**Background**

Paper and film converters store narrow reels standing on end. To load a machine, one person has to lift a reel by the bore of its core, with nothing around the outside or underneath. We need a hand-operated expanding core gripper that hangs from a hoist hook. Our shop makes lifting gear, and will build about 100 a year as a middle-priced product.

**Goals**

- Lift reels of up to 250 kg on wound board cores with a bore of 150 to 152.4 mm.
- Hold through the jerks of a hoist, and come free once the reel has been landed.
- Need two deliberate movements to set and two to release, and stay in either state unheld.
- Need no more than 40 N at the hand in normal use, and survive a careless 200 N.
- Make about 20 lifts a day, 250 days a year, for ten years.

**Constraints**

- No electricity or compressed air at the tool.
- The hoist's hook needs a round eye with a 50 mm opening.
- The narrowest reel is 200 mm wide and stands on the floor, so nothing may reach through it.
- Hook height is short: at most 310 mm above the reel, controls included in every position.
- Reels stand close together. The tool must stay within the outline of the smallest, 650 mm in diameter.
- Mass at most 21 kg, as the tool is also carried by hand.
- Indoors and dry, with paper dust. Lubrication must be possible without dismantling, and whatever wears on the core must be replaceable from outside.
- There is no money for dies, moulds or casting patterns. One fitter assembles the tool with hand tools.

# The design

### What 250 kg asks of a board core

The reel weighs 2.45 kN. The grip must cover 1.2 mm of variation in core radius, plus bite and wear. Pads clamped by hand, with friction of 0.4, would need 2.45 / 0.4 = 6.1 kN of total radial force before every lift, and a jerk could still exceed it. I let the reel's weight make the grip: toothed jaws slide down and outward on fixed ramps.

| Choice | Taken | Alternative, and why it loses |
|---|---|---|
| Ramp angle | 12° | 8° needs 39 mm of travel for the same spread, against 25.5, and is only 2° above the friction angle. 20° needs tooth friction of 0.48 |
| Jaws | five | Three would press on the board with 6.1 MPa instead of 3.7 |
| Control | quarter-turn lever | A screw of 2 mm pitch needs 13 turns each way |
| Lever to jaws | one-way lift, with springs | A rigid link would stop the lever at a different angle in each core |

With track friction of 0.1 (5.7°), each jaw carries 491 N and presses outward with 491 / tan 17.7° = 1.5 kN. The teeth need effective friction of tan 17.7° = 0.32. Since 12° exceeds 5.7°, the wedge lets go when the reel is landed.

### Fitting the mandrel to the core

The mandrel is 148 mm across, 1 mm a side inside the smallest core, and reaches 168 mm below the flange. The jaws span 147.4 mm retracted and 158.2 mm extended. In a 152.4 mm core that leaves 2.9 mm a side for bite and wear. The Ø182 flange rests on the reel and sets the depth.

Each jaw is screwed to a shoe in an inclined T-groove, which also draws it inward as it rises. The load runs through jaws, shoes, ramp body, five M8 tie screws, flange and neck to the eye. At 15 N m each tie screw clamps with about 15 / (0.2 × 0.008) = 9 kN, against 0.5 kN from the reel. The same screws clamp the sleeve. The M24 eye has the 50 mm opening and is rated for 1,800 kg as bought; it is welded in, so the proof load has to confirm its strength.

### Working the jaws from under the hook

The hook occupies the centre line, so the control enters from the side. A Ø16 cross shaft runs through the neck in two bronze bushes. Its 17.5 mm crank moves a forked yoke and a central rod by 25.5 mm.

The rod only lifts the jaw carrier. A setting spring presses the carrier down, with 131 N at the top and 110 N in the widest core. When the jaws meet the core, the carrier stops and the rod runs on, pushed by a light spring of 38 to 25 N. The lever therefore reaches the same lock in every core and never blocks further tightening.

A locked lever looks the same with no core at all, so a red pointer on one shoe shows above the flange where the jaws have stopped. With the jaws in, it stands 24 mm high. They meet the core after 1.3 to 2.5 mm a side, which on the 12° ramp is 6 to 12 mm of travel, and leaves 18 to 12 mm showing. Without a core they drop 24.6 mm, and the pointer sinks into its slot. Each millimetre of bite lowers it by another 4.7 mm.

Raising the jaws is hardest with the crank about level: (107 + 31 N from the springs + about 20 N of weight) × 17.5 mm = 2.8 N m. The grip is 149 mm from the shaft, which makes 19 N; with friction I expect about 25 N.

A careless 200 N gives most torque with the lever rocked upright, when the grip is 175 mm from the shaft: 35 N m. At the top of the crank's travel that is 35 / 0.0095 = 3.7 kN on its 6 mm hardened pin. The yoke then stops against the shaft; at the other end it lands on a polyurethane ring.

### A latch that needs two movements

The lever's tail rocks 14° in the slotted hub. Leaning, it stands against a peg with the jaws in, or behind a lock lug with them out. The operator rocks it upright, then swings it 90°. Upright, it clears peg and lug by 1 and 1.2 mm. Overtravel of 6° and 4° lets it drop in.

A spring plunger returns it. Upright, the spring gives 119 N at 12 mm from the pivot, so rocking takes 119 × 12 / 193 = 7 N at the grip, plus friction. At rest I estimate 0.9 N m of return against 0.7 N m of friction; this narrow margin has to be tested.

### Pieces for 100 tools a year

Bar, tube and plate suit this volume without dies or patterns.

| Pieces | Material | Process, and what it asks of the shape |
|---|---|---|
| Flange, neck, peg, rod guide, nose plate, collar, pointer | S355 | Turned; fillets at flange and peg are turned on, and the flange's slot for the pointer is milled |
| Sleeve | S355 | Skimmed tube; windows have the cutter's round ends |
| Ramp body | 42CrMo4 | Turned; T-grooves milled through, tracks induction-hardened and polished |
| Shoes | 16MnCr5 | Milled, case-hardened, sliding face ground |
| Jaws | 42CrMo4 | Milled and hardened; straight teeth |
| Yoke, crank | 42CrMo4 | Milled; the crank's hole is broached |
| Carrier, rod, cross shaft | C45 | Turned, then slotted or drilled |
| Plunger | 42CrMo4 | Turned |
| Tail, lever | S355 | Sawn flat bar; bent round bar; welded together |
| Lock lug | S355 | Laser-cut, tip milled |
| Three springs | spring steel | Coiled |

Eye, grip, bushes, buffer ring, grease nipples, pins, clip, shim ring, washers, nut and screws are bought. There are no cables or hoses.

### Building it, and reaching the grease

1. Weld the head, ream the bush seats in line, paint, and press in the bushes.
2. Lay in the crank, push the shaft through and pin the collar. Hook the yoke with its rod on the crank pin, then fit rod guide and lever spring.
3. Slide the greased shoes into the ramp body. Drop the carrier over them and turn it 36° into their hooks.
4. Lower the sleeve over this set, add the setting spring and the head, and tighten the tie screws from below. They pass through the carrier's slots and stop it turning back.
5. Fit the rod's washer and nut, the nose plate, the jaws through their windows, the pointer through its slot, and last plunger and lever.
6. Check the span and both latch positions, and proof-load the tool in a core.

The open nose gives access to five nipples, one for each track. Holes under the grooves let out dust and old grease. A worn jaw comes off from outside with two screws.

### Check against the brief

- **250 kg, cores of 150 to 152.4 mm:** the travel covers both sizes. Tooth grip and board strength are to be tested.
- **Holds through jerks, frees after landing:** missed, as long as the lever can also free a hanging reel. The hold in jerks and the release after landing are to be tested; they depend on friction at teeth and tracks.
- **Two movements, stays unheld:** met by geometry; the latch's return is to be tested.
- **40 N at the hand:** about 25 N expected, to be tested.
- **Careless 200 N:** to be tested, above all at the lever's weld. The lever's foot sees 200 N × 173 mm / 170 mm³ = 204 MPa, below the 355 MPa of its steel.
- **Ten years:** 50,000 lifts make 100,000 latch strokes; to be tested.
- **No power or air; 50 mm eye:** met.
- **200 mm reel:** met, at 168 mm.
- **310 mm above the reel:** met, at 250 mm at rest and about 280 mm with the lever rocked upright.
- **Within a 650 mm reel:** met; the grip stays within 290 mm of the centre line, against 325.
- **21 kg:** met, at an estimated 19.0 kg.
- **Greasing and replacement from outside:** met.
- **Paper dust:** the holes under the grooves let it out; whether the greased tracks stay free between greasings is to be tested.
- **No dies, moulds or patterns; hand-tool assembly:** met, once the head and lever are welded and the bushes and dowels pressed in.
- **Middle price:** not costed.

Three weak spots remain, and I accept only the last:

- The latch prevents a single accidental movement, but not a deliberate release under load. Freeing a hanging 250 kg reel takes about 2.45 − 7.7 × tan 6.3° = 1.6 kN at the carrier, plus the springs, or some 200 N at the grip. A lighter reel needs less. The operator must land the reel first. No tool may leave the shop until its lever is blocked whenever a reel hangs from it, and this has been tested. This need is missed: the eye is welded in, and only the jaws and their carrier move under the load, to a height that differs from core to core, so nothing tells the lever that a reel hangs. To be worked out are a sprung eye, which must stay down in the neck under the tool's own 0.19 kN but yield to the lightest reel, whose mass the buyer has to name, and a catch that it drives into the lever's path and that bears 200 N at the grip. The model has no such block.
- The lever locks even if the jaws have found no core, so its position doesn't prove a grip, and the operator has to look at the pointer before lifting. Jaws jammed by dust could stop it at the same height as a core does. The pointer must be tested, in cores and without one, before the first tool leaves the shop.
- The teeth can't enter metal or hard plastic cores, so the tool is for wound board only.

design.py (build123d, millimetres) builds the pieces and their assembly, and ends with product, the parts list, where each made piece names the folder of its shop programs. Its other words: bodies: what moves as one, the first standing still; joins: how the copies of a body hold; joints: a tree, each at 0 in the pose drawn; after: joints that move first; holds_by: the pair that keeps a setting, or hand, or load; stops: copies that meet at the end of a range; loops: pins that close a linkage; followers: pushed along until they touch; springs: their two ends; order: each copy with the way it comes from, and how far; show: about six seconds of the product at work; stands: false if it is held, hung or bolted down; mounted: what a wall, door or bench holds; along: threaded on before the wire is fixed; carries: the load of its use; yearly: how many are made in a year; spec: the ratings, loads, sizes and flows of such a product; turn: leaves its place by turning; tools: tool points with their payload. Part 1 of 2:

FILE: design.py
"""Hand-operated core gripper for upright reels of 250 kg on wound board cores of 150 to 152.4 mm.

It is not for metal or hard plastic cores, which the teeth can't enter.
The lever rocks off its peg and swings the cross shaft a quarter turn. A crank lowers the rod, a spring
presses the carrier after it, and five toothed jaws slide down and outward on the ramp body. They stop
at the core; the rod runs on through the carrier until the lever drops in behind its lock lug. The reel's
weight drags the jaws tighter, and runs through shoes, ramp body, tie screws, flange and neck to the eye.
The tool has no motor, cable or board.
"""
from math import asin, cos, degrees, radians, sin, tan

from build123d import *


BREAK = 0.5  # lead-in of bores, seats and spigots
EDGE = 1  # broken edge of large pieces, and start of threads
ROOT_R = 0.5  # inside corners of hardened pieces
RUN_FIT = 0.04  # taken off a shaft that runs in a bush
PILOT_FIT = 0.06  # taken off a spigot that centres
PRESS_FIT = 0.03  # an undersize reamer for the pressed m6 pins
SLIDE_FIT = 0.4  # between flanks that slide in a greased groove

# Standard parts
BUSH_BORE, BUSH_D, BUSH_L, BUSH_CHAMFER = 16, 22, 12, 0.4  # ISO 2795, sold r7 for an H7 seat and drawn as pressed in
WASHER_BORE, WASHER_D, WASHER_T = 17, 30, 3  # ISO 7089 M16
NUT_WASHER_BORE, NUT_WASHER_D, NUT_WASHER_T = 13, 24, 2.5  # ISO 7089 M12
NUT_FLATS, NUT_HEX, NUT_H, NUT_RING_D = 18, 10.8, 14.4, 16.9  # ISO 7040 M12
M5, M5_L, M5_HEAD, M5_KEY, M5_CLEAR = 5, 14, 8.5, 4, 5.5  # ISO 4762
M6, M6_L, M6_HEAD, M6_KEY, M6_CLEAR = 6, 20, 10, 5, 6.6  # ISO 4762
M8, M8_L, M8_HEAD, M8_KEY, M8_CLEAR = 8, 120, 13, 6, 9  # ISO 4762
M5_TAPPED, M5_DRILLED = 7.5, 9.5  # depths of the blind holes
M6_TAPPED, M6_DRILLED = 12.5, 15.5
M8_TAPPED, M8_DRILLED = 14.5, 17.5
DRILL_POINT = 140
PITCH = {5: 0.8, 6: 1, 8: 1.25, 10: 1.5, 12: 1.75, 24: 3}
CROSS_PIN_D, CROSS_PIN_L, CROSS_PIN_WALL, CROSS_PIN_TAPER = 4, 24, 0.8, 0.75  # ISO 8752
PIVOT_D, PIVOT_L, PIVOT_WALL, PIVOT_TAPER = 5, 36, 1, 1  # DIN 1481
PIN_D, PIN_L, PIN_LEAD = 6, 16, 1.2  # ISO 8734, in the crank
DOWEL_D, DOWEL_L, DOWEL_LEAD = 5, 10, 0.8  # ISO 8734
SHIM_BORE, SHIM_D, SHIM_T = 17, 24, 1  # DIN 988
CLIP_BORE, CLIP_D, CLIP_T, CLIP_GAP, CLIP_GROOVE_W = 12, 23, 1.3, 10.2, 1.35  # DIN 6799
BUFFER_BORE, BUFFER_D, BUFFER_T = 17, 32, 6  # a polyurethane ring, sold 0.3 over and drawn as pressed in
NIPPLE_THREAD, NIPPLE_PITCH, NIPPLE_SHANK, NIPPLE_BORE = 8, 1, 5.5, 2.5  # DIN 71412 A M8 x 1
NIPPLE_FLATS, NIPPLE_HEX, NIPPLE_MOUTH, NIPPLE_BALL_R = 9, 3, 2, 0.9
NIPPLE_HEAD = [(6, 0), (4.9, 1.4), (4.9, 2.8), (6.5, 3.8), (6.5, 4.9), (3.2, 7.5), (0, 7.5)]

# Lifting eye, DIN 580 M24: takes the hoist's hook
EYE_THREAD, EYE_SHANK = 24, 36
EYE_OUTER, EYE_INNER = 90, 50
EYE_COLLAR_D, EYE_COLLAR_TOP_D, EYE_COLLAR_H, EYE_COLLAR_R = 50, 46, 18, 2.5
EYE_BLEND_R = 3  # of the ring into the collar

# Heights above the nose
SLEEVE_Z = 11
FLANGE_Z = 168  # the face that lies on the reel
SHAFT_Z = 233
EYE_Z = 298

# Sleeve: enters a core of 150 to 152.4
JAWS = 5
FIRST_JAW = 90  # degrees from +x
MANDREL_D = 148
SLEEVE_L = FLANGE_Z - SLEEVE_Z
SLEEVE_END_D, SLEEVE_CHAMFER_H, SLEEVE_BLEND_R = 139, 6, 4
SLEEVE_BORE = 130  # skimmed from a standard tube
SEAT_D, SEAT_DEPTH = 134, 14  # takes the ramp body's rim and the nose plate's spigot
SEAT_SPIGOT_D = SEAT_D - 0.15
SLOT_L, SLOT_W, SLOT_Z = 78, 12, 72.5
BETWEEN_JAWS = 180 / JAWS  # degrees from a jaw to the screws and dowels
DOWEL_R, DOWEL_PRESSED, DOWEL_DRILLED = (MANDREL_D + SLEEVE_BORE) / 4, 6, 8  # the upper dowel clocks the flange
DOWEL_SLIP_D, DOWEL_Z = 5.03, 21  # the lower one lies radially, and clocks the ramp body to the slots

# Tie screws draw the ramp body up against the sleeve, and the sleeve against the flange
TIE_R, TIE_Z = 36, 52  # at 15 N m each clamps with 9 kN; the reel adds 0.5 kN
TIE_START = FIRST_JAW + BETWEEN_JAWS

# Nose plate
NOSE_D, NOSE_EDGE = 131, 1.5
NOSE_SEAM = 0.2  # under the sleeve
NOSE_SCREW_R, NOSE_SINK_D, NOSE_SINK = 56, 11, 6.5
DRAIN_R = 59.5  # a hole under each groove lets dust and old grease out

# Flange
FLANGE_D, RIM_T, RIM_R = 182, 9, 1.5
SLOPE_D, SLOPE_R, STEP_D, STEP_H, STEP_R = 169, 8, 137, 17.5, 4
TOP_D, TOP_H = 134, 20
BEAD_D, BEAD_TOP_D, BEAD_H = 86, 72, 27  # the neck's fillet is turned on, and welded at its top
SOCKET_H = 15  # the neck stands on this floor
SPIGOT_D, SPIGOT_L = SLEEVE_BORE - PILOT_FIT, 8

# Neck
NECK_Z = FLANGE_Z + SOCKET_H
NECK_D, NECK_L = 70, EYE_Z - NECK_Z
SHOULDER_DROP, SHOULDER_R, WAIST_D, WAIST_DROP, WAIST_R, NECK_TOP_D = 11, 2.5, 58, 7, 12, 51
NECK_BORE, NECK_BORE_L = 56, 85
BUSH_X = 34  # outer ends of the shaft's bushes

# Cross shaft with its hub, and collar
SHAFT_D = BUSH_BORE - RUN_FIT
HUB_X = NECK_D / 2 + 2 * WASHER_T
HUB_D, HUB_L = 38, 31
HUB_SLOT_W = 12.4
END_FLOAT = 0.6  # set by picking the washers
COLLAR_D, COLLAR_L, COLLAR_R = 30, 13, 2
COLLAR_BORE_L = 11  # it caps the shaft
COLLAR_X = -(NECK_D / 2 + WASHER_T + END_FLOAT)
SHAFT_END_X = COLLAR_X - COLLAR_BORE_L + BREAK
COLLAR_PIN_X = COLLAR_X - 5
FLAT_RISE = 5  # the flat drives the crank and ends in its shoulder; it never faces the bush's loaded side
THROW, PAST_PEG, PAST_LUG = 90, 6, 4  # degrees from peg to lock lug, and past each of them, so that the tail can drop in

# Lever, from its pivot
PIVOT_X, PIVOT_PLAY = 64.5, 0.2
LEAN = 14  # of the tail at rest; rocked upright, it clears peg and lock lug
TAIL_W, TAIL_T, TAIL_UP, TAIL_DOWN = 15, 12, 23, 35
HUB_SLOT_X = PIVOT_X - TAIL_W / 2  # the slot's floor stops the upright tail, and its sloped lower end the leaning one
LEVER_D, LEVER_ROOT, LEVER_R, LEVER_L = 12, 2.5, 40, 110  # its foot is cut back after bending and bevelled for the weld; drawn as welded
LEVER_BEND = 45 - LEAN
LEVER_THREAD_L = 2 * LEVER_D  # M12
GRIP_D, GRIP_ROOT_D, GRIP_L, GRIP_TAPER_L, GRIP_DOME, GRIP_EDGE_R = 26, 20, 80, 36, 2, 3
GRIP_HOLE_L = LEVER_THREAD_L + 3

# Latch peg, which holds the jaws in
PEG_D, PEG_DROP = 10, 28
PEG_END_X = 56  # overlaps the leaning tail by 6, and clears the upright one by 1
PEG_Y = (TAIL_T + PEG_D) / 2  # behind the tail, which the setting spring turns against it
PEG_X, PEG_FOOT_D, PEG_FOOT_L, PEG_FLARE_L = 29, 14, 5, 3  # its fillet is turned on
PEG_L = PEG_END_X - PEG_X
PEG_LEAD, PEG_LAND = 35, 7  # the tail slides over the land to the lock lug, and back over this bevel

# Lock lug behind the hub: with a reel on the jaws, the lever can't be raised until it is rocked
LUG_T = 10
LUG_Z = SHAFT_Z - TAIL_T / 2 - LUG_T  # under the tail at the end of the throw
LUG_INNER_Y, LUG_OUTER_Y = 20, 33
LUG_X, LUG_HEEL_X, LUG_END_X = 25, 17, PEG_END_X - 0.2
LUG_SADDLE_R, LUG_SEAT_W = NECK_D / 2 + 0.1, LUG_T + 0.2

# Latch plunger: with the lever's weight it gives 0.9 N m at rest, against 0.7 of friction on peg and slot
PLUNGER_RISE, PLUNGER_HOLE_D, PLUNGER_HOLE_X = 12, 11, 42
PLUNGER_D, PLUNGER_L, PLUNGER_BORE, PLUNGER_BORE_L, PLUNGER_CHAMFER = 10.8, 14.5, 9.2, 12.9, 0.3
PLUNGER_TIP_D, PLUNGER_CONE_H = 2, 1.2  # the leaning tail meets the tip, not the rim
PLUNGER_STROKE = (PLUNGER_RISE - PLUNGER_TIP_D / 2) * tan(radians(LEAN)) - TAIL_W / 2 / cos(radians(LEAN)) + TAIL_W / 2
PLUNGER_X = HUB_SLOT_X + PLUNGER_STROKE - PLUNGER_L
LATCH_SPRING = {"wire": 1.4, "outer": 8.8, "active_coils": 5.7, "free_length": 20.4, "fitted_length": PLUNGER_X + PLUNGER_BORE_L - PLUNGER_HOLE_X}  # 76 to 119 N

# Crank, from the face that looks at the yoke
CRANK_R, CRANK_UP = 17.5, 51  # degrees above the level with the jaws in
CRANK_Y, CRANK_RISE = CRANK_R * cos(radians(CRANK_UP)), CRANK_R * sin(radians(CRANK_UP))
LIFT = CRANK_R * sin(radians(CRANK_UP + PAST_PEG)) - CRANK_RISE
STROKE = CRANK_RISE + CRANK_R * sin(radians(THROW + PAST_LUG - CRANK_UP))
CRANK_X, CRANK_ARM_T, CRANK_PLAY = -3.5, 9.5, 0.3
CRANK_L = BUSH_X - BUSH_L + CRANK_X - CRANK_PLAY  # between the flat's shoulder and the bush
CRANK_HUB_D, CRANK_END_D = 26, 12
CRANK_CUP_D, CRANK_CUP = BUSH_D + CRANK_PLAY, 2.3  # sits on the bush's end, and so lies in line for the shaft
CRANK_FLAT = FLAT_RISE + RUN_FIT / 2

# Rod guide
GUIDE_Z = FLANGE_Z - SPIGOT_L
GUIDE_D, GUIDE_T, GUIDE_PILOT, GUIDE_BORE = 88, 8, 5, 17
GUIDE_BOSS_D, GUIDE_BOSS_L = 29, 6
GUIDE_SCREWS, GUIDE_SCREW_R = 2, 38
BUFFER_H = 3  # floor of the buffer's recess; it takes the blow of a lever that is let go

# Yoke
YOKE_Z, YOKE_H = GUIDE_Z + BUFFER_H + BUFFER_T + STROKE, 65
YOKE_X0, YOKE_X1 = CRANK_X + 0.5, 10.5  # the sides of its fork
FOOT_W, FOOT_X, FOOT_H = 24, -8, 23
M10_TAPPED, M10_DRILLED = 18.5, 21
YOKE_BACK, YOKE_FRONT, YOKE_KNEE, YOKE_CORNER_R = 21, 15, 35, 3
FORK_W, YOKE_SLOT_W, YOKE_SLOT_DEPTH = 16.4, 6.2, 7

# Rod: it only lifts the carrier, and runs on through it when the jaws meet the core
ROD_D = BUSH_BORE - RUN_FIT
ROD_Z = 78  # its shoulder, with the washer that the carrier rests on
ROD_L = YOKE_Z - ROD_Z
ROD_TOP_THREAD, ROD_TOP_L = 10, 16
ROD_END_THREAD, ROD_END_L, ROD_END_PLAIN = 12, 21, 1.5
ROD_RELIEF_L, ROD_TOP_RELIEF_D, ROD_END_RELIEF_D = 3, 7.7, 9.4
TOMMY_D, TOMMY_H = 5, 50  # cross hole to tighten it by
CLIP_Z = 115  # carries the lever spring, on a shim ring
SHIM_Z = CLIP_Z + CLIP_T
LEVER_SPRING = {"wire": 1.4, "outer": 20, "active_coils": 12, "free_length": 103,
                "fitted_length": GUIDE_Z - GUIDE_T - GUIDE_BOSS_L - SHIM_Z - SHIM_T}  # 38 to 25 N: takes the lever on to its lock

# Jaws, from the middle between their screws: span 147.4 to 158.2, which leaves 2.9 a side in a core of 152.4
JAW_Z, JAW_TIP_R, JAW_T = 87.5, 73.7, 15
JAW_R = JAW_TIP_R - JAW_T
JAW_W = SLOT_W - SLIDE_FIT
JAW_UP, JAW_DOWN = 22, 28
JAW_SCREW_PITCH, JAW_SINK_D, JAW_SEAT = 26, 9.2, 8
TOOTH_PITCH, TOOTH_LAND, TOOTH_RAKE = 2.5, 0.1, 30  # the steep side faces up, against the slipping core; the setting spring presses them into board
TOOTH_START = 0.65  # land at the lower end
FIRST_TOOTH = TOOTH_START - JAW_DOWN
TEETH = int((JAW_UP - FIRST_TOOTH) / TOOTH_PITCH)
TENON_W, TENON_H, TENON_FIT = 10, 2, 0.1  # takes the load off the screws

# Ramp body
RAMP_ANGLE = 12  # on greased tracks it tightens by itself once the teeth grip with a friction over 0.32, and frees itself when the reel is landed
SLOPE = tan(radians(RAMP_ANGLE))
RAMP_Z, RAMP_TOP_Z = 17, 100
RAMP_H, RAMP_RIM_H = RAMP_TOP_Z - RAMP_Z, SLEEVE_Z + SEAT_DEPTH - RAMP_Z
SHOE_DEPTH = 16.5  # from the jaw's seat to the track
GROOVE_R = JAW_R - SHOE_DEPTH + (JAW_Z - RAMP_Z) * SLOPE  # the tracks in the T-grooves, at the base
GROOVE_DEPTH, TEE_H = 9, 4
RAMP_HOLLOW_D, RAMP_HOLLOW_H, RAMP_BORE = 87, TIE_Z - RAMP_Z, 46  # open at the nose, for keys and grease gun
NOTCH_R, NOTCH_W, NOTCH_H = 63.5, DOWEL_D + 0.1, 12  # takes the lower dowel
NIPPLE_R, NIPPLE_TAPPED, NIPPLE_DRILLED = 31, 8, 20
GREASE_WAY_D, GREASE_WAY_RUN, GREASE_WAY_L = 3, 55, 16  # its mouth lies this far up the track, and is always under the shoe

# Carrier
EAR_T, EAR_GAP, HOOK_PLAY = 4, 0.2, 0.3  # the shoes' ears land on the ramp body just beyond the end of the stroke
CARRIER_Z = RAMP_TOP_Z + STROKE + EAR_GAP + EAR_T + HOOK_PLAY / 2
CARRIER_D, CARRIER_T = 84, 7
CARRIER_SLOT_R, CARRIER_SLOT_W = 30, 13  # dropped over the shoes and turned into their hooks; the tie screws then pass these slots and keep it there
CARRIER_HUB_D, CARRIER_HUB_L = RAMP_BORE - 0.3, CARRIER_Z - ROD_Z
CUP_D, CUP_Z, CUP_HOLE, CUP_LEAD = 38, 88, 16.5, 1.5
CUP_DROP = CARRIER_Z - CUP_Z
SETTING_SPRING = {"wire": 3, "outer": 36, "active_coils": 13, "free_length": 138, "fitted_length": GUIDE_Z - GUIDE_T - CUP_Z}  # 131 N, and 110 N in a core of 152.4

# Shoes, from the middle of the jaw's seat
SHOE_T, SHOE_TOP_X = 12, -4
SHOE_FOOT_W, SHOE_FOOT_T, SHOE_FOOT_UP = 20, TEE_H - 0.3, 20
HOOK_H, HOOK_W, HOOK_LIP = CARRIER_Z + CARRIER_T / 2 - JAW_Z, CARRIER_T + HOOK_PLAY, 6
HOOK_X = CARRIER_D / 2 - JAW_R  # centre of its round end
EAR_TOP, SHOE_TOP = HOOK_H - HOOK_W / 2, HOOK_H + HOOK_W / 2 + HOOK_LIP
MORTISE_DEPTH = TENON_H + ROOT_R

# Pointer on the first shoe: stands above the flange while a core holds the jaws, and sinks into its slot when there is none
POINTER_D, POINTER_THREAD_L, POINTER_X = 8, 6, -8.5  # from the jaw's seat
POINTER_RISE = 24  # above the flange with the jaws in
POINTER_L = FLANGE_Z + TOP_H + POINTER_RISE - JAW_Z - SHOE_TOP
POINTER_PLAY = 1.5  # all round in the slot, as the shoe can tilt a little in its groove
POINTER_CUT_W, POINTER_CUT = 1.6, 2  # for a screwdriver

NEAR = 0.001
ON_FLOOR = (Align.CENTER, Align.CENTER, Align.MIN)
HANGING = (Align.CENTER, Align.CENTER, Align.MAX)


def half_section(*corners):
    """The face that a turned piece is revolved from; corners are (diameter, z)."""
    return Face(Wire.make_polygon([(d / 2, 0, z) for d, z in corners]))


def rims(piece, *places):
    """The round edges of a piece about its Z axis at these (diameter, z)."""
    circles = piece.edges().filter_by(GeomType.CIRCLE)
    return [e for e in circles for d, z in places if abs(2 * e.radius - d) < NEAR and (e.arc_center - Vector(0, 0, z)).length < NEAR]


def blind_hole(d, depth):
    """The room of a drilled hole with its point, from z = 0 down."""
    return Solid.revolve(half_section((0, 0), (d, 0), (d, -depth), (0, -depth - d / 2 / tan(radians(DRILL_POINT / 2)))), 360, Axis.Z)


def blind_thread(d, tapped, drilled, pitch=None):
    """The room of a tapped blind hole, from z = 0 down."""
    return blind_hole(d - (pitch or PITCH[d]), drilled) + Solid.make_cylinder(d / 2, tapped, Plane.XY.offset(-tapped))


def lead_in(d):
    """The room of the chamfer at the mouth of a hole, from z = 0 down."""
    return Solid.revolve(half_section((0, 0), (d + 2 * BREAK, 0), (d - 2 * BREAK, -2 * BREAK), (0, -2 * BREAK)), 360, Axis.Z)


def shoe_back(z, off=0):
    """Where the shoe's sliding face, or a face off inside it, lies behind the jaw's seat at height z."""
    return -SHOE_DEPTH - z * SLOPE + off / cos(radians(RAMP_ANGLE))


def shoe_front(z):
    """Where the shoe's head, which leans away from the sleeve, lies behind the jaw's seat at height z."""
    return SHOE_TOP_X * (z - JAW_UP) / (SHOE_TOP - JAW_UP)


def cone_d(z):
    """The ramp body's diameter at z above its base."""
    return 2 * (GROOVE_R + GROOVE_DEPTH / cos(radians(RAMP_ANGLE)) - z * SLOPE)


def make_flange():
    with BuildPart() as flange:
        revolve(half_section(
            (NECK_BORE, -SPIGOT_L), (SPIGOT_D, -SPIGOT_L), (SPIGOT_D, 0), (FLANGE_D, 0), (FLANGE_D, RIM_T), (SLOPE_D, RIM_T), (STEP_D, STEP_H),
            (TOP_D, TOP_H), (BEAD_D, TOP_H), (BEAD_TOP_D, BEAD_H), (NECK_D, BEAD_H), (NECK_D, SOCKET_H), (NECK_BORE, SOCKET_H)), Axis.Z)
        fillet(rims(flange, (FLANGE_D, 0), (FLANGE_D, RIM_T), (TOP_D, TOP_H), (BEAD_D, TOP_H)), RIM_R)
        fillet(rims(flange, (SLOPE_D, RIM_T)), SLOPE_R)
        fillet(rims(flange, (STEP_D, STEP_H)), STEP_R)
        chamfer(rims(flange, (SPIGOT_D, -SPIGOT_L)), EDGE)
        chamfer(rims(flange, (NECK_BORE, -SPIGOT_L), (NECK_D, BEAD_H)), BREAK)
        with Locations((0, 0, -SPIGOT_L)):
            with PolarLocations(GUIDE_SCREW_R, GUIDE_SCREWS):
                add(blind_thread(M5, M5_TAPPED, M5_DRILLED), rotation=(180, 0, 0), mode=Mode.SUBTRACT)
            with PolarLocations(TIE_R, JAWS, TIE_START):
                add([blind_thread(M8, M8_TAPPED, M8_DRILLED), lead_in(M8)], rotation=(180, 0, 0), mode=Mode.SUBTRACT)
        with PolarLocations(DOWEL_R, 1, TIE_START):
            add([blind_hole(DOWEL_SLIP_D, DOWEL_PRESSED), lead_in(DOWEL_D)], rotation=(180, 0, 0), mode=Mode.SUBTRACT)
        with BuildSketch(Plane.XY.offset(-SPIGOT_L)):  # the pointer's slot, as long as its shoe moves outward
            with PolarLocations(JAW_R + POINTER_X + (STROKE - LIFT) * SLOPE / 2, 1, FIRST_JAW):
                SlotCenterToCenter((STROKE + LIFT) * SLOPE, POINTER_D + 2 * POINTER_PLAY)
        extrude(amount=2 * TOP_H, mode=Mode.SUBTRACT)
    return flange.part


def make_neck():
    foot = NECK_D - 2 * PILOT_FIT
    with BuildPart() as neck:
        revolve(half_section(
            (NECK_BORE, 0), (foot, 0), (foot, NECK_L - SHOULDER_DROP), (WAIST_D, NECK_L - WAIST_DROP), (NECK_TOP_D, NECK_L),
            (EYE_THREAD, NECK_L), (EYE_THREAD, NECK_BORE_L), (NECK_BORE, NECK_BORE_L)), Axis.Z)
        fillet(rims(neck, (foot, NECK_L - SHOULDER_DROP)), SHOULDER_R)
        fillet(rims(neck, (WAIST_D, NECK_L - WAIST_DROP)), WAIST_R)
        chamfer(rims(neck, (foot, 0), (NECK_BORE, 0), (EYE_THREAD, NECK_L)), EDGE)
        with BuildSketch(Plane.YZ):  # seats of the two bushes, in line
            with Locations((0, SHAFT_Z - NECK_Z)):
                Circle(BUSH_D / 2)
        extrude(amount=NECK_D, both=True, mode=Mode.SUBTRACT)
        with Locations(*[Plane((side * NECK_D / 2, 0, SHAFT_Z - NECK_Z), z_dir=(side, 0, 0)) for side in (1, -1)]):
            add(lead_in(BUSH_D), mode=Mode.SUBTRACT)
        with BuildSketch(Plane.YZ.offset(PEG_X)):  # seat of the peg
            with Locations((PEG_Y, SHAFT_Z - PEG_DROP - NECK_Z)):
                Circle(PEG_FOOT_D / 2)
        extrude(amount=PEG_L, mode=Mode.SUBTRACT)
        with BuildSketch(Plane.YZ.offset(LUG_X)):  # seat of the lock lug
            with Locations(((LUG_INNER_Y + LUG_OUTER_Y) / 2, LUG_Z + LUG_T / 2 - NECK_Z)):
                SlotCenterToCenter(LUG_OUTER_Y - LUG_INNER_Y, LUG_SEAT_W)
        extrude(amount=PEG_L, mode=Mode.SUBTRACT)
    return neck.part


def make_lock_lug():
    """About the neck's axis: its heel lies on the neck, and its foot stands in its seat."""
    with BuildPart() as lug:
        with BuildSketch():
            with Locations((LUG_END_X, LUG_OUTER_Y)):
                Rectangle(LUG_END_X - LUG_HEEL_X, LUG_OUTER_Y - LUG_INNER_Y, align=Align.MAX)
            Circle(LUG_SADDLE_R, mode=Mode.SUBTRACT)
            with Locations((LUG_END_X, LUG_OUTER_Y)):
                Rectangle(LUG_END_X - LUG_X, LUG_OUTER_Y - LUG_INNER_Y, align=Align.MAX)
        extrude(amount=LUG_T)
        chamfer(lug.edges().filter_by(Axis.Y).group_by(Axis.X)[-1].sort_by(Axis.Z)[0], BREAK)  # the tail comes over this edge
    return lug.part


def make_peg():
    foot = PEG_FOOT_D - 2 * PILOT_FIT
    with BuildPart() as peg:
        revolve(half_section((0, 0), (foot, 0), (foot, PEG_FOOT_L), (PEG_D, PEG_FOOT_L + PEG_FLARE_L), (PEG_D, PEG_L), (0, PEG_L)), Axis.Z)
        chamfer(rims(peg, (foot, 0)), BREAK)
        lead = Plane((0, PEG_LAND - PEG_D / 2, PEG_L), z_dir=(0, sin(radians(PEG_LEAD)), cos(radians(PEG_LEAD))))
        split(bisect_by=lead, keep=Keep.BOTTOM)
    return peg.part


def make_sleeve():
    with BuildPart() as sleeve:
        revolve(half_section(
            (SEAT_D, 0), (SLEEVE_END_D, 0), (MANDREL_D, SLEEVE_CHAMFER_H), (MANDREL_D, SLEEVE_L), (SLEEVE_BORE, SLEEVE_L),
            (SLEEVE_BORE, SEAT_DEPTH), (SEAT_D, SEAT_DEPTH)), Axis.Z)
        fillet(rims(sleeve, (MANDREL_D, SLEEVE_CHAMFER_H)), SLEEVE_BLEND_R)
        chamfer(rims(sleeve, (SEAT_D, 0), (MANDREL_D, SLEEVE_L), (SLEEVE_BORE, SLEEVE_L)), BREAK)
        for k in range(JAWS):
            with BuildSketch(Plane.YZ.rotated((0, 0, k * 360 / JAWS))):
                with Locations((0, SLOT_Z - SLEEVE_Z)):
                    SlotOverall(SLOT_L, SLOT_W, rotation=90)
            extrude(amount=MANDREL_D, mode=Mode.SUBTRACT)
        with PolarLocations(DOWEL_R, 1, BETWEEN_JAWS), Locations((0, 0, SLEEVE_L)):
            add([blind_hole(DOWEL_D - PRESS_FIT, DOWEL_DRILLED), lead_in(DOWEL_D)], mode=Mode.SUBTRACT)
        with PolarLocations(MANDREL_D / 2, 1, BETWEEN_JAWS), Locations(Plane((0, 0, DOWEL_Z - SLEEVE_Z), z_dir=(1, 0, 0))):
            add([blind_hole(DOWEL_D - PRESS_FIT, DOWEL_L), lead_in(DOWEL_D)], mode=Mode.SUBTRACT)
    return sleeve.part


def make_nose_plate():
    shoulder = SLEEVE_Z - NOSE_SEAM
    with BuildPart() as nose:
        revolve(half_section(
            (RAMP_HOLLOW_D, 0), (NOSE_D - 2 * NOSE_EDGE, 0), (NOSE_D, NOSE_EDGE), (SLEEVE_END_D, shoulder), (SEAT_SPIGOT_D, shoulder),
            (SEAT_SPIGOT_D, RAMP_Z), (RAMP_HOLLOW_D, RAMP_Z)), Axis.Z)
        chamfer(rims(nose, (SEAT_SPIGOT_D, RAMP_Z), (RAMP_HOLLOW_D, RAMP_Z)), BREAK)
        chamfer(rims(nose, (RAMP_HOLLOW_D, 0)), NOSE_EDGE)
        with Locations(Plane.XY.rotated((180, 0, 0))):
            with PolarLocations(NOSE_SCREW_R, JAWS, BETWEEN_JAWS):
                CounterBoreHole(M6_CLEAR / 2, NOSE_SINK_D / 2, NOSE_SINK)
            with PolarLocations(DRAIN_R, JAWS):
                Hole(M6_CLEAR / 2)
    return nose.part


UPHILL = Plane((GROOVE_R, 0, 0), x_dir=(cos(radians(RAMP_ANGLE)), 0, sin(radians(RAMP_ANGLE))), z_dir=(-sin(radians(RAMP_ANGLE)), 0, cos(radians(RAMP_ANGLE))))


def make_ramp_body():
    with BuildPart() as ramp:
        revolve(half_section(
            (RAMP_HOLLOW_D, 0), (SEAT_SPIGOT_D, 0), (SEAT_SPIGOT_D, RAMP_RIM_H), (cone_d(RAMP_RIM_H), RAMP_RIM_H), (cone_d(RAMP_H), RAMP_H),
            (RAMP_BORE, RAMP_H), (RAMP_BORE, RAMP_HOLLOW_H), (RAMP_HOLLOW_D, RAMP_HOLLOW_H)), Axis.Z)
        chamfer(rims(ramp, (RAMP_HOLLOW_D, 0), (SEAT_SPIGOT_D, 0), (RAMP_BORE, RAMP_H)), EDGE)
        chamfer(rims(ramp, (SEAT_SPIGOT_D, RAMP_RIM_H)), BREAK)
        with BuildSketch(UPHILL.offset(-GROOVE_DEPTH)) as tee:
            Rectangle(2 * GROOVE_DEPTH, SHOE_T + SLIDE_FIT, align=(Align.MIN, Align.CENTER))
            Rectangle(TEE_H, SHOE_FOOT_W + SLIDE_FIT, align=(Align.MIN, Align.CENTER))
        groove = extrude(tee.sketch, amount=1.2 * RAMP_H, mode=Mode.PRIVATE)
        grease_way = Plane(UPHILL.offset(GREASE_WAY_RUN).origin, z_dir=UPHILL.x_dir) * blind_hole(GREASE_WAY_D, GREASE_WAY_L)
        with PolarLocations(0, JAWS):
            add([groove, grease_way], mode=Mode.SUBTRACT)
        with Locations((0, 0, RAMP_HOLLOW_H)):
            with PolarLocations(NIPPLE_R, JAWS):
                add(blind_thread(NIPPLE_THREAD, NIPPLE_TAPPED, NIPPLE_DRILLED, NIPPLE_PITCH), rotation=(180, 0, 0), mode=Mode.SUBTRACT)
            with PolarLocations(TIE_R, JAWS, BETWEEN_JAWS):
                add([blind_hole(M8_CLEAR, RAMP_H), lead_in(M8_CLEAR)], rotation=(180, 0, 0), mode=Mode.SUBTRACT)
        with PolarLocations(NOSE_SCREW_R, JAWS, BETWEEN_JAWS):
            add(blind_thread(M6, M6_TAPPED, M6_DRILLED), rotation=(180, 0, 0), mode=Mode.SUBTRACT)
        with BuildSketch():
            with PolarLocations(NOTCH_R + NOTCH_W, 1, BETWEEN_JAWS):
                SlotCenterToCenter(2 * NOTCH_W, NOTCH_W)
        extrude(amount=NOTCH_H, mode=Mode.SUBTRACT)
    return ramp.part


SHOE_OUTLINE = [(0, -JAW_DOWN), (0, JAW_UP), (SHOE_TOP_X, SHOE_TOP), (shoe_back(SHOE_TOP), SHOE_TOP), (shoe_back(-JAW_DOWN), -JAW_DOWN)]
SHOE_FOOT = [(shoe_back(z, off), z) for z, off in ((-JAW_DOWN, SHOE_FOOT_T), (SHOE_FOOT_UP, SHOE_FOOT_T), (SHOE_FOOT_UP, 0), (-JAW_DOWN, 0))]
SHOE_EAR = [*[(shoe_front(z), z) for z in (EAR_TOP - EAR_T, EAR_TOP)], *[(shoe_back(z), z) for z in (EAR_TOP, EAR_TOP - EAR_T)]]


def make_shoe():
    with BuildPart() as shoe:
        with BuildSketch(Plane.XZ) as side:
            Polygon(*SHOE_OUTLINE, align=None)
            with Locations((HOOK_X - SHOE_DEPTH, HOOK_H)):  # the hook that takes the carrier's rim
                SlotCenterToCenter(2 * SHOE_DEPTH, HOOK_W, mode=Mode.SUBTRACT)
            RectangleRounded(2 * MORTISE_DEPTH, TENON_W, ROOT_R, mode=Mode.SUBTRACT)
            chamfer([v for v in side.vertices() if abs(v.X) < NEAR and abs(v.Y) < TENON_W], BREAK)
        extrude(amount=SHOE_T / 2, both=True)
        with BuildSketch(Plane.XZ):  # the foot that runs in the T-groove, and the ears
            Polygon(*SHOE_FOOT, align=None)
            Polygon(*SHOE_EAR, align=None)
        extrude(amount=SHOE_FOOT_W / 2, both=True)
        sides = [e for e in shoe.edges() if abs(abs(e.center().Y) - SHOE_T / 2) < NEAR]
        fillet([e for e in sides if abs(e.center().X - shoe_back(e.center().Z, SHOE_FOOT_T)) < NEAR or abs(e.center().Z - EAR_TOP + EAR_T) < NEAR], ROOT_R)
        ends = shoe.edges().filter_by(Axis.X).group_by(Axis.Z)
        chamfer([*ends[-1], *(e for e in ends[0] if abs(e.center().Y) > SHOE_FOOT_W / 2 - NEAR)], BREAK)  # head and foot lead in
        with Locations(Plane.YZ), GridLocations(0, JAW_SCREW_PITCH, 1, 2):
            add(blind_thread(M5, M5_TAPPED, M5_DRILLED), mode=Mode.SUBTRACT)
        with Locations((POINTER_X, 0, SHOE_TOP)):  # takes the pointer; all five have it, and so stay alike
            add(blind_thread(M5, M5_TAPPED, M5_DRILLED), mode=Mode.SUBTRACT)
    return shoe.part


TOOTH_GAP = TOOTH_PITCH - TOOTH_LAND
TOOTH_DEPTH = TOOTH_GAP * sin(radians(TOOTH_RAKE)) * cos(radians(TOOTH_RAKE))
TOOTH_ROOT = TOOTH_GAP * sin(radians(TOOTH_RAKE)) ** 2


def make_jaw():
    with BuildPart() as jaw:
        with BuildSketch(Plane.YZ):
            with Locations((0, (JAW_UP - JAW_DOWN) / 2)):
                SlotOverall(JAW_UP + JAW_DOWN, JAW_W, rotation=90)
        extrude(amount=JAW_T)
        with BuildSketch(Plane.YZ):
            Rectangle(JAW_W, TENON_W - TENON_FIT)
        extrude(amount=-TENON_H)
        fillet(jaw.edges().filter_by(Axis.Y).group_by(Axis.X)[1], ROOT_R)
        with BuildSketch(Plane.XZ):
            with Locations(*[(JAW_T, FIRST_TOOTH + k * TOOTH_PITCH) for k in range(TEETH)]):
                Polygon((0, 0), (0, TOOTH_GAP), (-TOOTH_DEPTH, TOOTH_ROOT), align=None)
        extrude(amount=JAW_W, both=True, mode=Mode.SUBTRACT)
        with Locations(Plane.YZ.offset(JAW_T)), GridLocations(0, JAW_SCREW_PITCH, 1, 2):
            CounterBoreHole(M5_CLEAR / 2, JAW_SINK_D / 2, JAW_T - JAW_SEAT)
        seats = jaw.edges().filter_by(GeomType.CIRCLE).filter_by_position(Axis.X, JAW_SEAT - NEAR, JAW_SEAT + NEAR)
        fillet(seats.group_by(SortBy.RADIUS)[-1], ROOT_R)
    return jaw.part


def make_pointer():
    """Its shoulder, which lies on the shoe, is on z = 0."""
    with BuildPart() as pointer:
        Cylinder(POINTER_D / 2, POINTER_L, align=ON_FLOOR)
        Cylinder(M5 / 2, POINTER_THREAD_L, align=HANGING)
        chamfer(rims(pointer, (POINTER_D, POINTER_L), (M5, -POINTER_THREAD_L)), BREAK)
        with Locations((0, 0, POINTER_L)):
            Box(2 * POINTER_D, POINTER_CUT_W, 2 * POINTER_CUT, mode=Mode.SUBTRACT)
    return pointer.part


def make_carrier():
    with BuildPart() as carrier:
        revolve(half_section(
            (CUP_HOLE, -CARRIER_HUB_L), (CARRIER_HUB_D, -CARRIER_HUB_L), (CARRIER_HUB_D, 0), (CARRIER_D, 0), (CARRIER_D, CARRIER_T), (CUP_D, CARRIER_T),
            (CUP_D, -CUP_DROP), (CUP_HOLE, -CUP_DROP)), Axis.Z)
        chamfer(rims(carrier, (CARRIER_HUB_D, -CARRIER_HUB_L), (CUP_D, CARRIER_T)), EDGE)
        chamfer(rims(carrier, (CARRIER_D, 0), (CARRIER_D, CARRIER_T)), BREAK)
        chamfer(rims(carrier, (CUP_HOLE, -CUP_DROP)), CUP_LEAD)
        with BuildSketch():
            with PolarLocations(CARRIER_SLOT_R + CARRIER_D / 4, JAWS, BETWEEN_JAWS):
                SlotCenterToCenter(CARRIER_D / 2, CARRIER_SLOT_W)
        extrude(amount=CARRIER_T, mode=Mode.SUBTRACT)
    return carrier.part


def make_rod():
    neck_z, top = -ROD_END_PLAIN - ROD_RELIEF_L, ROD_L + ROD_TOP_L
    with BuildPart() as rod:
        revolve(half_section(
            (0, -ROD_END_L), (ROD_END_THREAD, -ROD_END_L), (ROD_END_THREAD, neck_z), (ROD_END_RELIEF_D, neck_z), (ROD_END_RELIEF_D, -ROD_END_PLAIN),
            (ROD_END_THREAD, -ROD_END_PLAIN), (ROD_END_THREAD, 0), (ROD_D, 0), (ROD_D, ROD_L), (ROD_TOP_RELIEF_D, ROD_L), (ROD_TOP_RELIEF_D, ROD_L + ROD_RELIEF_L),
            (ROD_TOP_THREAD, ROD_L + ROD_RELIEF_L), (ROD_TOP_THREAD, top), (0, top)), Axis.Z)
        chamfer(rims(rod, (ROD_END_THREAD, -ROD_END_L), (ROD_TOP_THREAD, top)), EDGE)
        chamfer(rims(rod, (ROD_D, 0), (ROD_D, ROD_L)), BREAK)
        with Locations((0, 0, CLIP_Z - ROD_Z)):
            add(make_washer(CLIP_BORE, CLIP_D, CLIP_GROOVE_W), mode=Mode.SUBTRACT)
        with Locations(Plane((0, 0, TOMMY_H), z_dir=(1, 0, 0))):
            Hole(TOMMY_D / 2)
    return rod.part


YOKE_SLOT_H = SHAFT_Z + CRANK_RISE - YOKE_Z
FORK_H = SHAFT_Z - YOKE_Z - LIFT + (FORK_W - SHAFT_D) / 2  # the crotch meets the shaft when the lever is past its peg
YOKE_OUTLINE = [(-FOOT_W / 2, 0), (YOKE_FRONT, 0), (YOKE_FRONT, YOKE_H), (-YOKE_BACK, YOKE_H), (-YOKE_BACK, YOKE_KNEE)]


def make_yoke():
    with BuildPart() as yoke:
        with BuildSketch(Plane.YZ.offset(FOOT_X)) as outline:
            Polygon(*YOKE_OUTLINE, align=None)
            fillet(outline.vertices(), YOKE_CORNER_R)
            with Locations((0, FORK_H + YOKE_H / 2)):  # the fork straddles the shaft
                SlotCenterToCenter(YOKE_H, FORK_W, rotation=90, mode=Mode.SUBTRACT)
            chamfer([v for v in outline.vertices().group_by(Axis.Y)[-1] if abs(v.X) < FORK_W / 2 + NEAR], EDGE)
        extrude(amount=YOKE_X1 - FOOT_X)
        with Locations((YOKE_X0, 0, FOOT_H)):  # room for the crank
            Box(-FOOT_X, 3 * YOKE_BACK, YOKE_H, align=(Align.MAX, Align.CENTER, Align.MIN), mode=Mode.SUBTRACT)
        with Locations((YOKE_X0, 0, YOKE_SLOT_H)):  # the crank pin's groove
            Box(YOKE_SLOT_DEPTH, 2 * YOKE_BACK, YOKE_SLOT_W, align=(Align.MIN, Align.MAX, Align.CENTER), mode=Mode.SUBTRACT)
        mouth = yoke.edges().filter_by(Axis.Y).filter_by_position(Axis.X, YOKE_X0 - NEAR, YOKE_X0 + NEAR)
        chamfer(mouth.filter_by_position(Axis.Z, YOKE_SLOT_H - YOKE_SLOT_W, YOKE_SLOT_H + YOKE_SLOT_W), BREAK)
        add(blind_thread(ROD_TOP_THREAD, M10_TAPPED, M10_DRILLED), rotation=(180, 0, 0), mode=Mode.SUBTRACT)
    return yoke.part


def crank_bore():
    """The hole that fits the shaft's flat."""
    with BuildSketch() as bore:
        Circle(BUSH_BORE / 2)
        with PolarLocations(CRANK_FLAT, 1, 90 - CRANK_UP):
            Rectangle(BUSH_BORE, BUSH_BORE, align=(Align.MIN, Align.CENTER), mode=Mode.SUBTRACT)
    return bore.sketch


def make_crank():
    with BuildPart() as crank:
        with BuildSketch():
            with BuildLine():
                lean = degrees(asin((CRANK_HUB_D - CRANK_END_D) / 2 / CRANK_R))
                hub = CenterArc((0, 0), CRANK_HUB_D / 2, 90 - lean, 180 + 2 * lean)
                end = CenterArc((CRANK_R, 0), CRANK_END_D / 2, lean - 90, 180 - 2 * lean)
                Line(hub @ 1, end @ 0)
                Line(end @ 1, hub @ 0)
            make_face()
        extrude(amount=CRANK_ARM_T)
        Cylinder(CRANK_HUB_D / 2, CRANK_L + CRANK_CUP, align=ON_FLOOR)
        with Locations((0, 0, CRANK_L)):
            Cylinder(CRANK_CUP_D / 2, CRANK_CUP, align=ON_FLOOR, mode=Mode.SUBTRACT)
        extrude(crank_bore(), amount=CRANK_L, mode=Mode.SUBTRACT)
        chamfer([*crank.faces().sort_by(Axis.Z)[0].inner_wires()[0].edges(), *rims(crank, (CRANK_CUP_D, CRANK_L + CRANK_CUP))], BREAK)
        with Locations((CRANK_R, 0)):
            Hole((PIN_D - PRESS_FIT) / 2)
            add(lead_in(PIN_D), rotation=(180, 0, 0), mode=Mode.SUBTRACT)
    return crank.part


def make_rod_guide():
    pilot, bottom, seat = NECK_BORE - PILOT_FIT, -GUIDE_T - GUIDE_BOSS_L, BUFFER_H - BUSH_L
    with BuildPart() as guide:
        revolve(half_section(
            (GUIDE_BORE, bottom), (GUIDE_BOSS_D, bottom), (GUIDE_BOSS_D, -GUIDE_T), (GUIDE_D, -GUIDE_T), (GUIDE_D, 0), (pilot, 0), (pilot, GUIDE_PILOT),
            (BUFFER_D, GUIDE_PILOT), (BUFFER_D, BUFFER_H), (BUSH_D, BUFFER_H), (BUSH_D, seat), (GUIDE_BORE, seat)), Axis.Z)
        chamfer(rims(guide, (GUIDE_BOSS_D, bottom), (pilot, GUIDE_PILOT)), EDGE)
        chamfer(rims(guide, (GUIDE_D, -GUIDE_T), (GUIDE_D, 0), (BUFFER_D, GUIDE_PILOT), (BUSH_D, BUFFER_H)), BREAK)
        with PolarLocations(GUIDE_SCREW_R, GUIDE_SCREWS):
            Hole(M5_CLEAR / 2)
        with Locations((0, 0, -GUIDE_T)), PolarLocations(TIE_R, JAWS, TIE_START), Locations(Rot(180, 0, 0)):  # these steer the tie screws into the flange
            CounterSinkHole(M8_CLEAR / 2, M8_HEAD / 2, counter_sink_angle=90)
    return guide.part


TAIL_SEAT = Plane((0, 0, PIVOT_X), x_dir=(cos(radians(LEAN)), 0, sin(radians(LEAN))), z_dir=(-sin(radians(LEAN)), 0, cos(radians(LEAN)))).offset(-TAIL_W / 2)


def make_cross_shaft():
    """Along Z from the neck's centre line; +X is the side that is up when the lever is latched."""
    end = HUB_X + HUB_L
    with BuildPart() as shaft:
        revolve(half_section((0, SHAFT_END_X), (SHAFT_D, SHAFT_END_X), (SHAFT_D, HUB_X), (HUB_D, HUB_X), (HUB_D, end), (0, end)), Axis.Z)
        chamfer(rims(shaft, (HUB_D, HUB_X), (HUB_D, end)), BREAK)
        chamfer(rims(shaft, (SHAFT_D, SHAFT_END_X)), EDGE)
        with Locations((FLAT_RISE, 0, CRANK_X)):
            Box(SHAFT_D, SHAFT_D, CRANK_X - SHAFT_END_X, align=(Align.MIN, Align.CENTER, Align.MAX), mode=Mode.SUBTRACT)
        with Locations(Plane.XY.offset(HUB_SLOT_X), TAIL_SEAT):
            Box(2 * HUB_D, HUB_SLOT_W, HUB_L, align=ON_FLOOR, mode=Mode.SUBTRACT)
        chamfer(shaft.edges().filter_by(Axis.X).group_by(Axis.Z)[-1], BREAK)
        with Locations((PLUNGER_RISE, 0, HUB_SLOT_X)):
            Cylinder(PLUNGER_HOLE_D / 2, HUB_SLOT_X - PLUNGER_HOLE_X, align=HANGING, mode=Mode.SUBTRACT)
            add(lead_in(PLUNGER_HOLE_D), mode=Mode.SUBTRACT)
        with Locations(Plane((0, 0, PIVOT_X), z_dir=(0, 1, 0))):
            Hole(PIVOT_D / 2)
        with Locations(Plane((0, 0, COLLAR_PIN_X), z_dir=(1, 0, 0))):
            Hole(CROSS_PIN_D / 2)
    return shaft.part


def make_collar():
    with BuildPart() as collar:
        Cylinder(COLLAR_D / 2, COLLAR_L, align=HANGING)
        Cylinder(BUSH_BORE / 2, COLLAR_BORE_L, align=HANGING, mode=Mode.SUBTRACT)
        fillet(rims(collar, (COLLAR_D, -COLLAR_L)), COLLAR_R)
        chamfer(rims(collar, (COLLAR_D, 0), (BUSH_BORE, 0)), BREAK)
        with Locations(Plane((0, 0, COLLAR_PIN_X - COLLAR_X), z_dir=(1, 0, 0))):
            Hole(CROSS_PIN_D / 2)
    return collar.part


def make_tail():
    with BuildPart() as tail:
        with BuildSketch(Plane.XZ):
            with Locations((0, (TAIL_UP - TAIL_DOWN) / 2)):
                Rectangle(TAIL_W, TAIL_UP + TAIL_DOWN)
            Circle((PIVOT_D + PIVOT_PLAY) / 2, mode=Mode.SUBTRACT)
        extrude(amount=TAIL_T / 2, both=True)
        with Locations(Plane.XZ.offset(TAIL_T / 2)):
            add(lead_in(PIVOT_D), mode=Mode.SUBTRACT)
    return tail.part


def make_lever():
    with BuildPart() as lever:
        with BuildLine(Plane.XZ):
            root = Line((0, 0), (0, LEVER_ROOT))
            bend = CenterArc((LEVER_R, LEVER_ROOT), LEVER_R, 180, -LEVER_BEND)
            PolarLine((LEVER_R * (1 - cos(radians(LEVER_BEND))), LEVER_ROOT + LEVER_R * sin(radians(LEVER_BEND))), LEVER_L + LEVER_THREAD_L, 90 - LEVER_BEND)
        with BuildSketch():
            Circle(LEVER_D / 2)
        sweep()
    return lever.part


def make_plunger():
    with BuildPart() as plunger:
        revolve(half_section((0, 0), (PLUNGER_D, 0), (PLUNGER_D, PLUNGER_L - PLUNGER_CONE_H), (PLUNGER_TIP_D, PLUNGER_L), (0, PLUNGER_L)), Axis.Z)
        chamfer(rims(plunger, (PLUNGER_D, 0)), PLUNGER_CHAMFER)
        Cylinder(PLUNGER_BORE / 2, PLUNGER_BORE_L, align=ON_FLOOR, mode=Mode.SUBTRACT)
    return plunger.part


def coil(sizes):
    with BuildPart() as spring:
        Cylinder(sizes["outer"] / 2, sizes["fitted_length"], align=ON_FLOOR)
        Hole(sizes["outer"] / 2 - sizes["wire"])
    return spring.part


def make_setting_spring():
    return coil(SETTING_SPRING)


def make_lever_spring():
    return coil(LEVER_SPRING)


def make_latch_spring():
    return coil(LATCH_SPRING)


def make_eye():
    wire = (EYE_OUTER - EYE_INNER) / 2
    with BuildPart() as eye:
        revolve(half_section((0, -EYE_SHANK), (EYE_THREAD, -EYE_SHANK), (EYE_THREAD, 0), (EYE_COLLAR_D, 0), (EYE_COLLAR_TOP_D, EYE_COLLAR_H), (0, EYE_COLLAR_H)), Axis.Z)
        fillet(rims(eye, (EYE_COLLAR_TOP_D, EYE_COLLAR_H)), EYE_COLLAR_R)
        chamfer(rims(eye, (EYE_THREAD, -EYE_SHANK)), 0.6 * PITCH[EYE_THREAD])
        with Locations((0, 0, EYE_OUTER / 2)):
            Torus((EYE_OUTER - wire) / 2, wire / 2, rotation=(90, 0, 0))
        fillet(eye.edges().filter_by(GeomType.BSPLINE), EYE_BLEND_R)
    return eye.part


def make_grip():
    with BuildPart() as grip:
        with BuildSketch(Plane.XZ) as side:
            with BuildLine():
                Polyline((GRIP_ROOT_D / 2, 0), (0, 0), (0, GRIP_L))
                TangentArc((0, GRIP_L), (GRIP_D / 2, GRIP_L - GRIP_DOME), tangent=(1, 0))
                Line((GRIP_D / 2, GRIP_L - GRIP_DOME), (GRIP_D / 2, GRIP_TAPER_L))
                TangentArc((GRIP_D / 2, GRIP_TAPER_L), (GRIP_ROOT_D / 2, 0), tangent=(0, -1))
            make_face()
            fillet(side.vertices().sort_by(Axis.Y)[-2], GRIP_EDGE_R)
        revolve(axis=Axis.Z)
        Cylinder(LEVER_D / 2, GRIP_HOLE_L, align=ON_FLOOR, mode=Mode.SUBTRACT)
    return grip.part


def make_bush():
    with BuildPart() as bush:
        Cylinder(BUSH_D / 2, BUSH_L, align=ON_FLOOR)
        Hole(BUSH_BORE / 2)
        chamfer(bush.edges().filter_by(GeomType.CIRCLE), BUSH_CHAMFER)
    return bush.part


def make_washer(bore, d, t):
    with BuildPart() as washer:
        Cylinder(d / 2, t, align=ON_FLOOR)
        Hole(bore / 2)
    return washer.part


def make_clip():
    with BuildPart() as clip:
        Cylinder(CLIP_D / 2, CLIP_T, align=ON_FLOOR)
        Hole(CLIP_BORE / 2)
        Box(CLIP_D, CLIP_GAP, CLIP_T, align=(Align.MIN, Align.CENTER, Align.MIN), mode=Mode.SUBTRACT)
    return clip.part


def make_lock_nut():
    with BuildPart() as nut:
        with BuildSketch():
            RegularPolygon(NUT_FLATS / 2, 6, major_radius=False)
        extrude(amount=NUT_HEX)
        Cylinder(NUT_RING_D / 2, NUT_H, align=ON_FLOOR)
        fillet(rims(nut, (NUT_RING_D, NUT_H)), 1.2)
        Hole(ROD_END_THREAD / 2)
    return nut.part


def make_cap_screw(d, length, head, key):
    with BuildPart() as screw:
        Cylinder(d / 2, length, align=HANGING)
        Cylinder(head / 2, d, align=ON_FLOOR)
        chamfer(rims(screw, (d, -length), (head, d)), 0.1 * d)
        with BuildSketch(Plane.XY.offset(d)):
            RegularPolygon(key / 2, 6, major_radius=False)
        extrude(amount=-0.55 * d, mode=Mode.SUBTRACT)
    return screw.part


def make_grease_nipple():
    top = NIPPLE_HEX + NIPPLE_HEAD[-1][1]
    with BuildPart() as nipple:
        Cylinder(NIPPLE_THREAD / 2, NIPPLE_SHANK, align=HANGING)
        chamfer(rims(nipple, (NIPPLE_THREAD, -NIPPLE_SHANK)), 0.6 * NIPPLE_PITCH)
        with BuildSketch():
            RegularPolygon(NIPPLE_FLATS / 2, 6, major_radius=False, rotation=30)
        extrude(amount=NIPPLE_HEX)
        revolve(half_section((0, NIPPLE_HEX), *[(d, NIPPLE_HEX + z) for d, z in NIPPLE_HEAD]), Axis.Z)
        with Locations((0, 0, top)):
            Cylinder(NIPPLE_MOUTH / 2, NIPPLE_MOUTH / 2, mode=Mode.SUBTRACT)
        with Locations((0, 0, top - NIPPLE_BALL_R)):
            Sphere(NIPPLE_BALL_R)
        with Locations((0, 0, NIPPLE_HEX)):
            Cylinder(NIPPLE_BORE / 2, NIPPLE_SHANK + NIPPLE_HEX, align=HANGING, mode=Mode.SUBTRACT)
    return nipple.part


def make_spring_pin(d, length, wall, taper):
    with BuildPart() as pin:
        with Locations((0, 0, -length / 2)):
            Cylinder(d / 2, length)
            chamfer(pin.edges().filter_by(GeomType.CIRCLE), taper, wall / 2)
            Cylinder(d / 2 - wall, length, mode=Mode.SUBTRACT)
        with Locations((0, -d / 2, -length / 2)):
            Box(0.12 * d, d, length, mode=Mode.SUBTRACT)
    return pin.part


def make_dowel(d, length, lead):
    """Its tapered end, which goes in first, lies on z = 0."""
    with BuildPart() as pin:
        revolve(half_section((0, 0), (d - 2 * lead * tan(radians(15)), 0), (d, lead), (d, length), (0, length)), Axis.Z)
        fillet(rims(pin, (d, length)), 0.08 * d)
    return pin.part


JAW_ANGLES = [FIRST_JAW + k * 360 / JAWS for k in range(JAWS)]
CLOCKED = Rot(0, 0, FIRST_JAW)

JAW_PLACES = [Rot(0, 0, a) * Pos(JAW_R, 0, JAW_Z) for a in JAW_ANGLES]
OUTWARD = Rot(0, 90, 0)
OVERHEAD = Rot(180, 0, 0)
PIVOT = Pos(PIVOT_X, 0, SHAFT_Z) * Rot(0, LEAN, 0)
GRIP_PLACE = PIVOT * Pos(LEVER_R, 0, TAIL_UP + LEVER_ROOT) * Rot(0, LEVER_BEND, 0) * Pos(-LEVER_R, 0, LEVER_L)
CRANK_PLACE = Location(Plane((CRANK_X, 0, SHAFT_Z), x_dir=(0, -CRANK_Y, CRANK_RISE), z_dir=(-1, 0, 0)))
NUT_Z = ROD_Z - NUT_WASHER_T


def on_shaft(x, rise=0):
    """A place on the cross shaft's axis, with Z along the shaft and X up."""
    return Location(Plane((x, 0, SHAFT_Z + rise), x_dir=(0, 0, 1), z_dir=(1, 0, 0)))


if __name__ == "__main__":
    shoe, jaw, bush, nipple = make_shoe(), make_jaw(), make_bush(), make_grease_nipple()
    shaft_washer = make_washer(WASHER_BORE, WASHER_D, WASHER_T)
    small_screw, nose_screw = make_cap_screw(M5, M5_L, M5_HEAD, M5_KEY), make_cap_screw(M6, M6_L, M6_HEAD, M6_KEY)
    tie_screw, dowel_pin = make_cap_screw(M8, M8_L, M8_HEAD, M8_KEY), make_dowel(DOWEL_D, DOWEL_L, DOWEL_LEAD)
    assembly = Compound(children=[
        Pos(0, 0, FLANGE_Z) * make_flange(),  # Flange-1
        Pos(0, 0, NECK_Z) * make_neck(),  # Neck-1
        Pos(0, 0, EYE_Z) * make_eye(),  # Eye-1
        Pos(PEG_X, PEG_Y, SHAFT_Z - PEG_DROP) * OUTWARD * make_peg(),  # Peg-1
        Pos(0, 0, LUG_Z) * make_lock_lug(),  # Lock lug-1
        on_shaft(BUSH_X - BUSH_L) * bush,  # Bush-1
        on_shaft(-BUSH_X) * bush,  # Bush-2
        Pos(0, 0, GUIDE_Z + BUFFER_H - BUSH_L) * bush,  # Bush-3
        Pos(0, 0, GUIDE_Z) * make_rod_guide(),  # Rod guide-1
        Pos(0, 0, GUIDE_Z + BUFFER_H) * make_washer(BUFFER_BORE, BUFFER_D, BUFFER_T),  # Buffer-1
        *[Pos(0, 0, GUIDE_Z - GUIDE_T) * place * OVERHEAD * small_screw for place in PolarLocations(GUIDE_SCREW_R, GUIDE_SCREWS)],  # Guide screw
        Pos(0, 0, SLEEVE_Z) * CLOCKED * make_sleeve(),  # Sleeve-1
        Rot(0, 0, TIE_START) * Pos(MANDREL_D / 2 - DOWEL_L, 0, DOWEL_Z) * OUTWARD * dowel_pin,  # Dowel-1
        Rot(0, 0, TIE_START) * Pos(DOWEL_R, 0, FLANGE_Z - DOWEL_PRESSED) * dowel_pin,  # Dowel-2
        Pos(0, 0, RAMP_Z) * CLOCKED * make_ramp_body(),  # Ramp body-1
        *[Pos(0, 0, TIE_Z) * place * OVERHEAD * nipple for place in PolarLocations(NIPPLE_R, JAWS, FIRST_JAW)],  # Grease nipple
        *[Pos(0, 0, TIE_Z) * place * OVERHEAD * tie_screw for place in PolarLocations(TIE_R, JAWS, TIE_START)],  # Tie screw
        CLOCKED * make_nose_plate(),  # Nose plate-1
        *[Pos(0, 0, NOSE_SINK) * place * OVERHEAD * nose_screw for place in PolarLocations(NOSE_SCREW_R, JAWS, TIE_START)],  # Nose screw
        *[place * shoe for place in JAW_PLACES],  # Shoe
        JAW_PLACES[0] * Pos(POINTER_X, 0, SHOE_TOP) * make_pointer(),  # Pointer-1
        *[place * jaw for place in JAW_PLACES],  # Jaw
        *[place * Pos(JAW_SEAT, 0, side * JAW_SCREW_PITCH / 2) * OUTWARD * small_screw for place in JAW_PLACES for side in (1, -1)],  # Jaw screw
        Pos(0, 0, CARRIER_Z) * CLOCKED * make_carrier(),  # Carrier-1
        Pos(0, 0, ROD_Z) * make_rod(),  # Rod-1
        Pos(0, 0, YOKE_Z) * make_yoke(),  # Yoke-1
        Pos(0, 0, NUT_Z) * make_washer(NUT_WASHER_BORE, NUT_WASHER_D, NUT_WASHER_T),  # Nut washer-1
        Pos(0, 0, NUT_Z) * OVERHEAD * make_lock_nut(),  # Lock nut-1
        Pos(0, 0, CUP_Z) * make_setting_spring(),  # Setting spring-1
        Pos(0, 0, SHIM_Z + SHIM_T) * make_lever_spring(),  # Lever spring-1
        Pos(0, 0, SHIM_Z) * make_washer(SHIM_BORE, SHIM_D, SHIM_T),  # Shim ring-1
        Pos(0, 0, CLIP_Z) * make_clip(),  # E-clip-1
        on_shaft(0) * make_cross_shaft(),  # Cross shaft-1
        CRANK_PLACE * make_crank(),  # Crank-1
        CRANK_PLACE * Pos(CRANK_R, 0, CRANK_ARM_T) * OVERHEAD * make_dowel(PIN_D, PIN_L, PIN_LEAD),  # Crank pin-1
        on_shaft(COLLAR_X) * make_collar(),  # Collar-1
        Pos(COLLAR_PIN_X, 0, SHAFT_Z + CROSS_PIN_L / 2) * make_spring_pin(CROSS_PIN_D, CROSS_PIN_L, CROSS_PIN_WALL, CROSS_PIN_TAPER),  # Cross pin-1
        *[on_shaft(x) * shaft_washer for x in (HUB_X - WASHER_T, NECK_D / 2, -NECK_D / 2 - WASHER_T)],  # Shaft washer
        on_shaft(PLUNGER_HOLE_X, PLUNGER_RISE) * make_latch_spring(),  # Latch spring-1
        on_shaft(PLUNGER_X, PLUNGER_RISE) * make_plunger(),  # Plunger-1
        PIVOT * Pos(0, -PIVOT_L / 2, 0) * Rot(90, 0, 0) * make_spring_pin(PIVOT_D, PIVOT_L, PIVOT_WALL, PIVOT_TAPER),  # Pivot pin-1
        PIVOT * make_tail(),  # Tail-1
        PIVOT * Pos(0, 0, TAIL_UP) * make_lever(),  # Lever-1
        GRIP_PLACE * make_grip(),  # Grip-1
    ])

YELLOW = "#e9a313 paint"  # RAL 1028
S355, C45, CRMO = "structural steel S355", "steel C45", "alloy steel 42CrMo4"  # the 42CrMo4 comes quenched and tempered
PAYLOAD = 250  # kg
HAND = 200  # N, a hand's full force at the grip; working the lever takes 25
EACH = range(1, JAWS + 1)
RADIAL = [(cos(radians(a)), sin(radians(a))) for a in JAW_ANGLES]
RAMP_SIN, RAMP_COS = sin(radians(RAMP_ANGLE)), cos(radians(RAMP_ANGLE))
UP, DOWN, RIGHT, LEFT = [0, 0, 1], [0, 0, -1], [1, 0, 0], [-1, 0, 0]
GRIP_AXIS = [sin(radians(LEAN + LEVER_BEND)), 0, cos(radians(LEAN + LEVER_BEND))]


def thread(male, d, start, end, pitch=None):
    return {"male": male, "d": d, "pitch": pitch or PITCH[d], "from": list(start), "to": list(end)}


def made(folder, material, finish, *threads):
    return {"folder": folder, "material": material, "finish": finish, **({"threads": list(threads)} if threads else {})}


def dowel(d, length, grams):
    return {"bought": f"hardened dowel pin {d} m6 x {length}, steel, ISO 8734", "material": "hardened steel, 60 HRC", "finish": "ground steel", "grams": grams}


def put(copies, way=None, travel=None):
    step = {"put": copies if isinstance(copies, list) else [copies]}
    return {**step, "from": way, "travel": travel} if way else step


product = {
    "name": "Manual expanding core reel gripper",
    "yearly": 100,
    "pieces": {
        "Flange": made("flange", S355, YELLOW),
        "Neck": made("neck", S355, YELLOW),
        "Peg": made("peg", S355, YELLOW),
        "Rod guide": made("rod_guide", S355, "oiled steel"),
        "Sleeve": made("sleeve", S355, "bright steel"),
        "Nose plate": made("nose_plate", S355, "bright steel"),
        "Ramp body": made("ramp_body", CRMO, "blackened steel"),
        "Shoe": made("shoe", "case-hardening steel 16MnCr5", "blackened steel"),
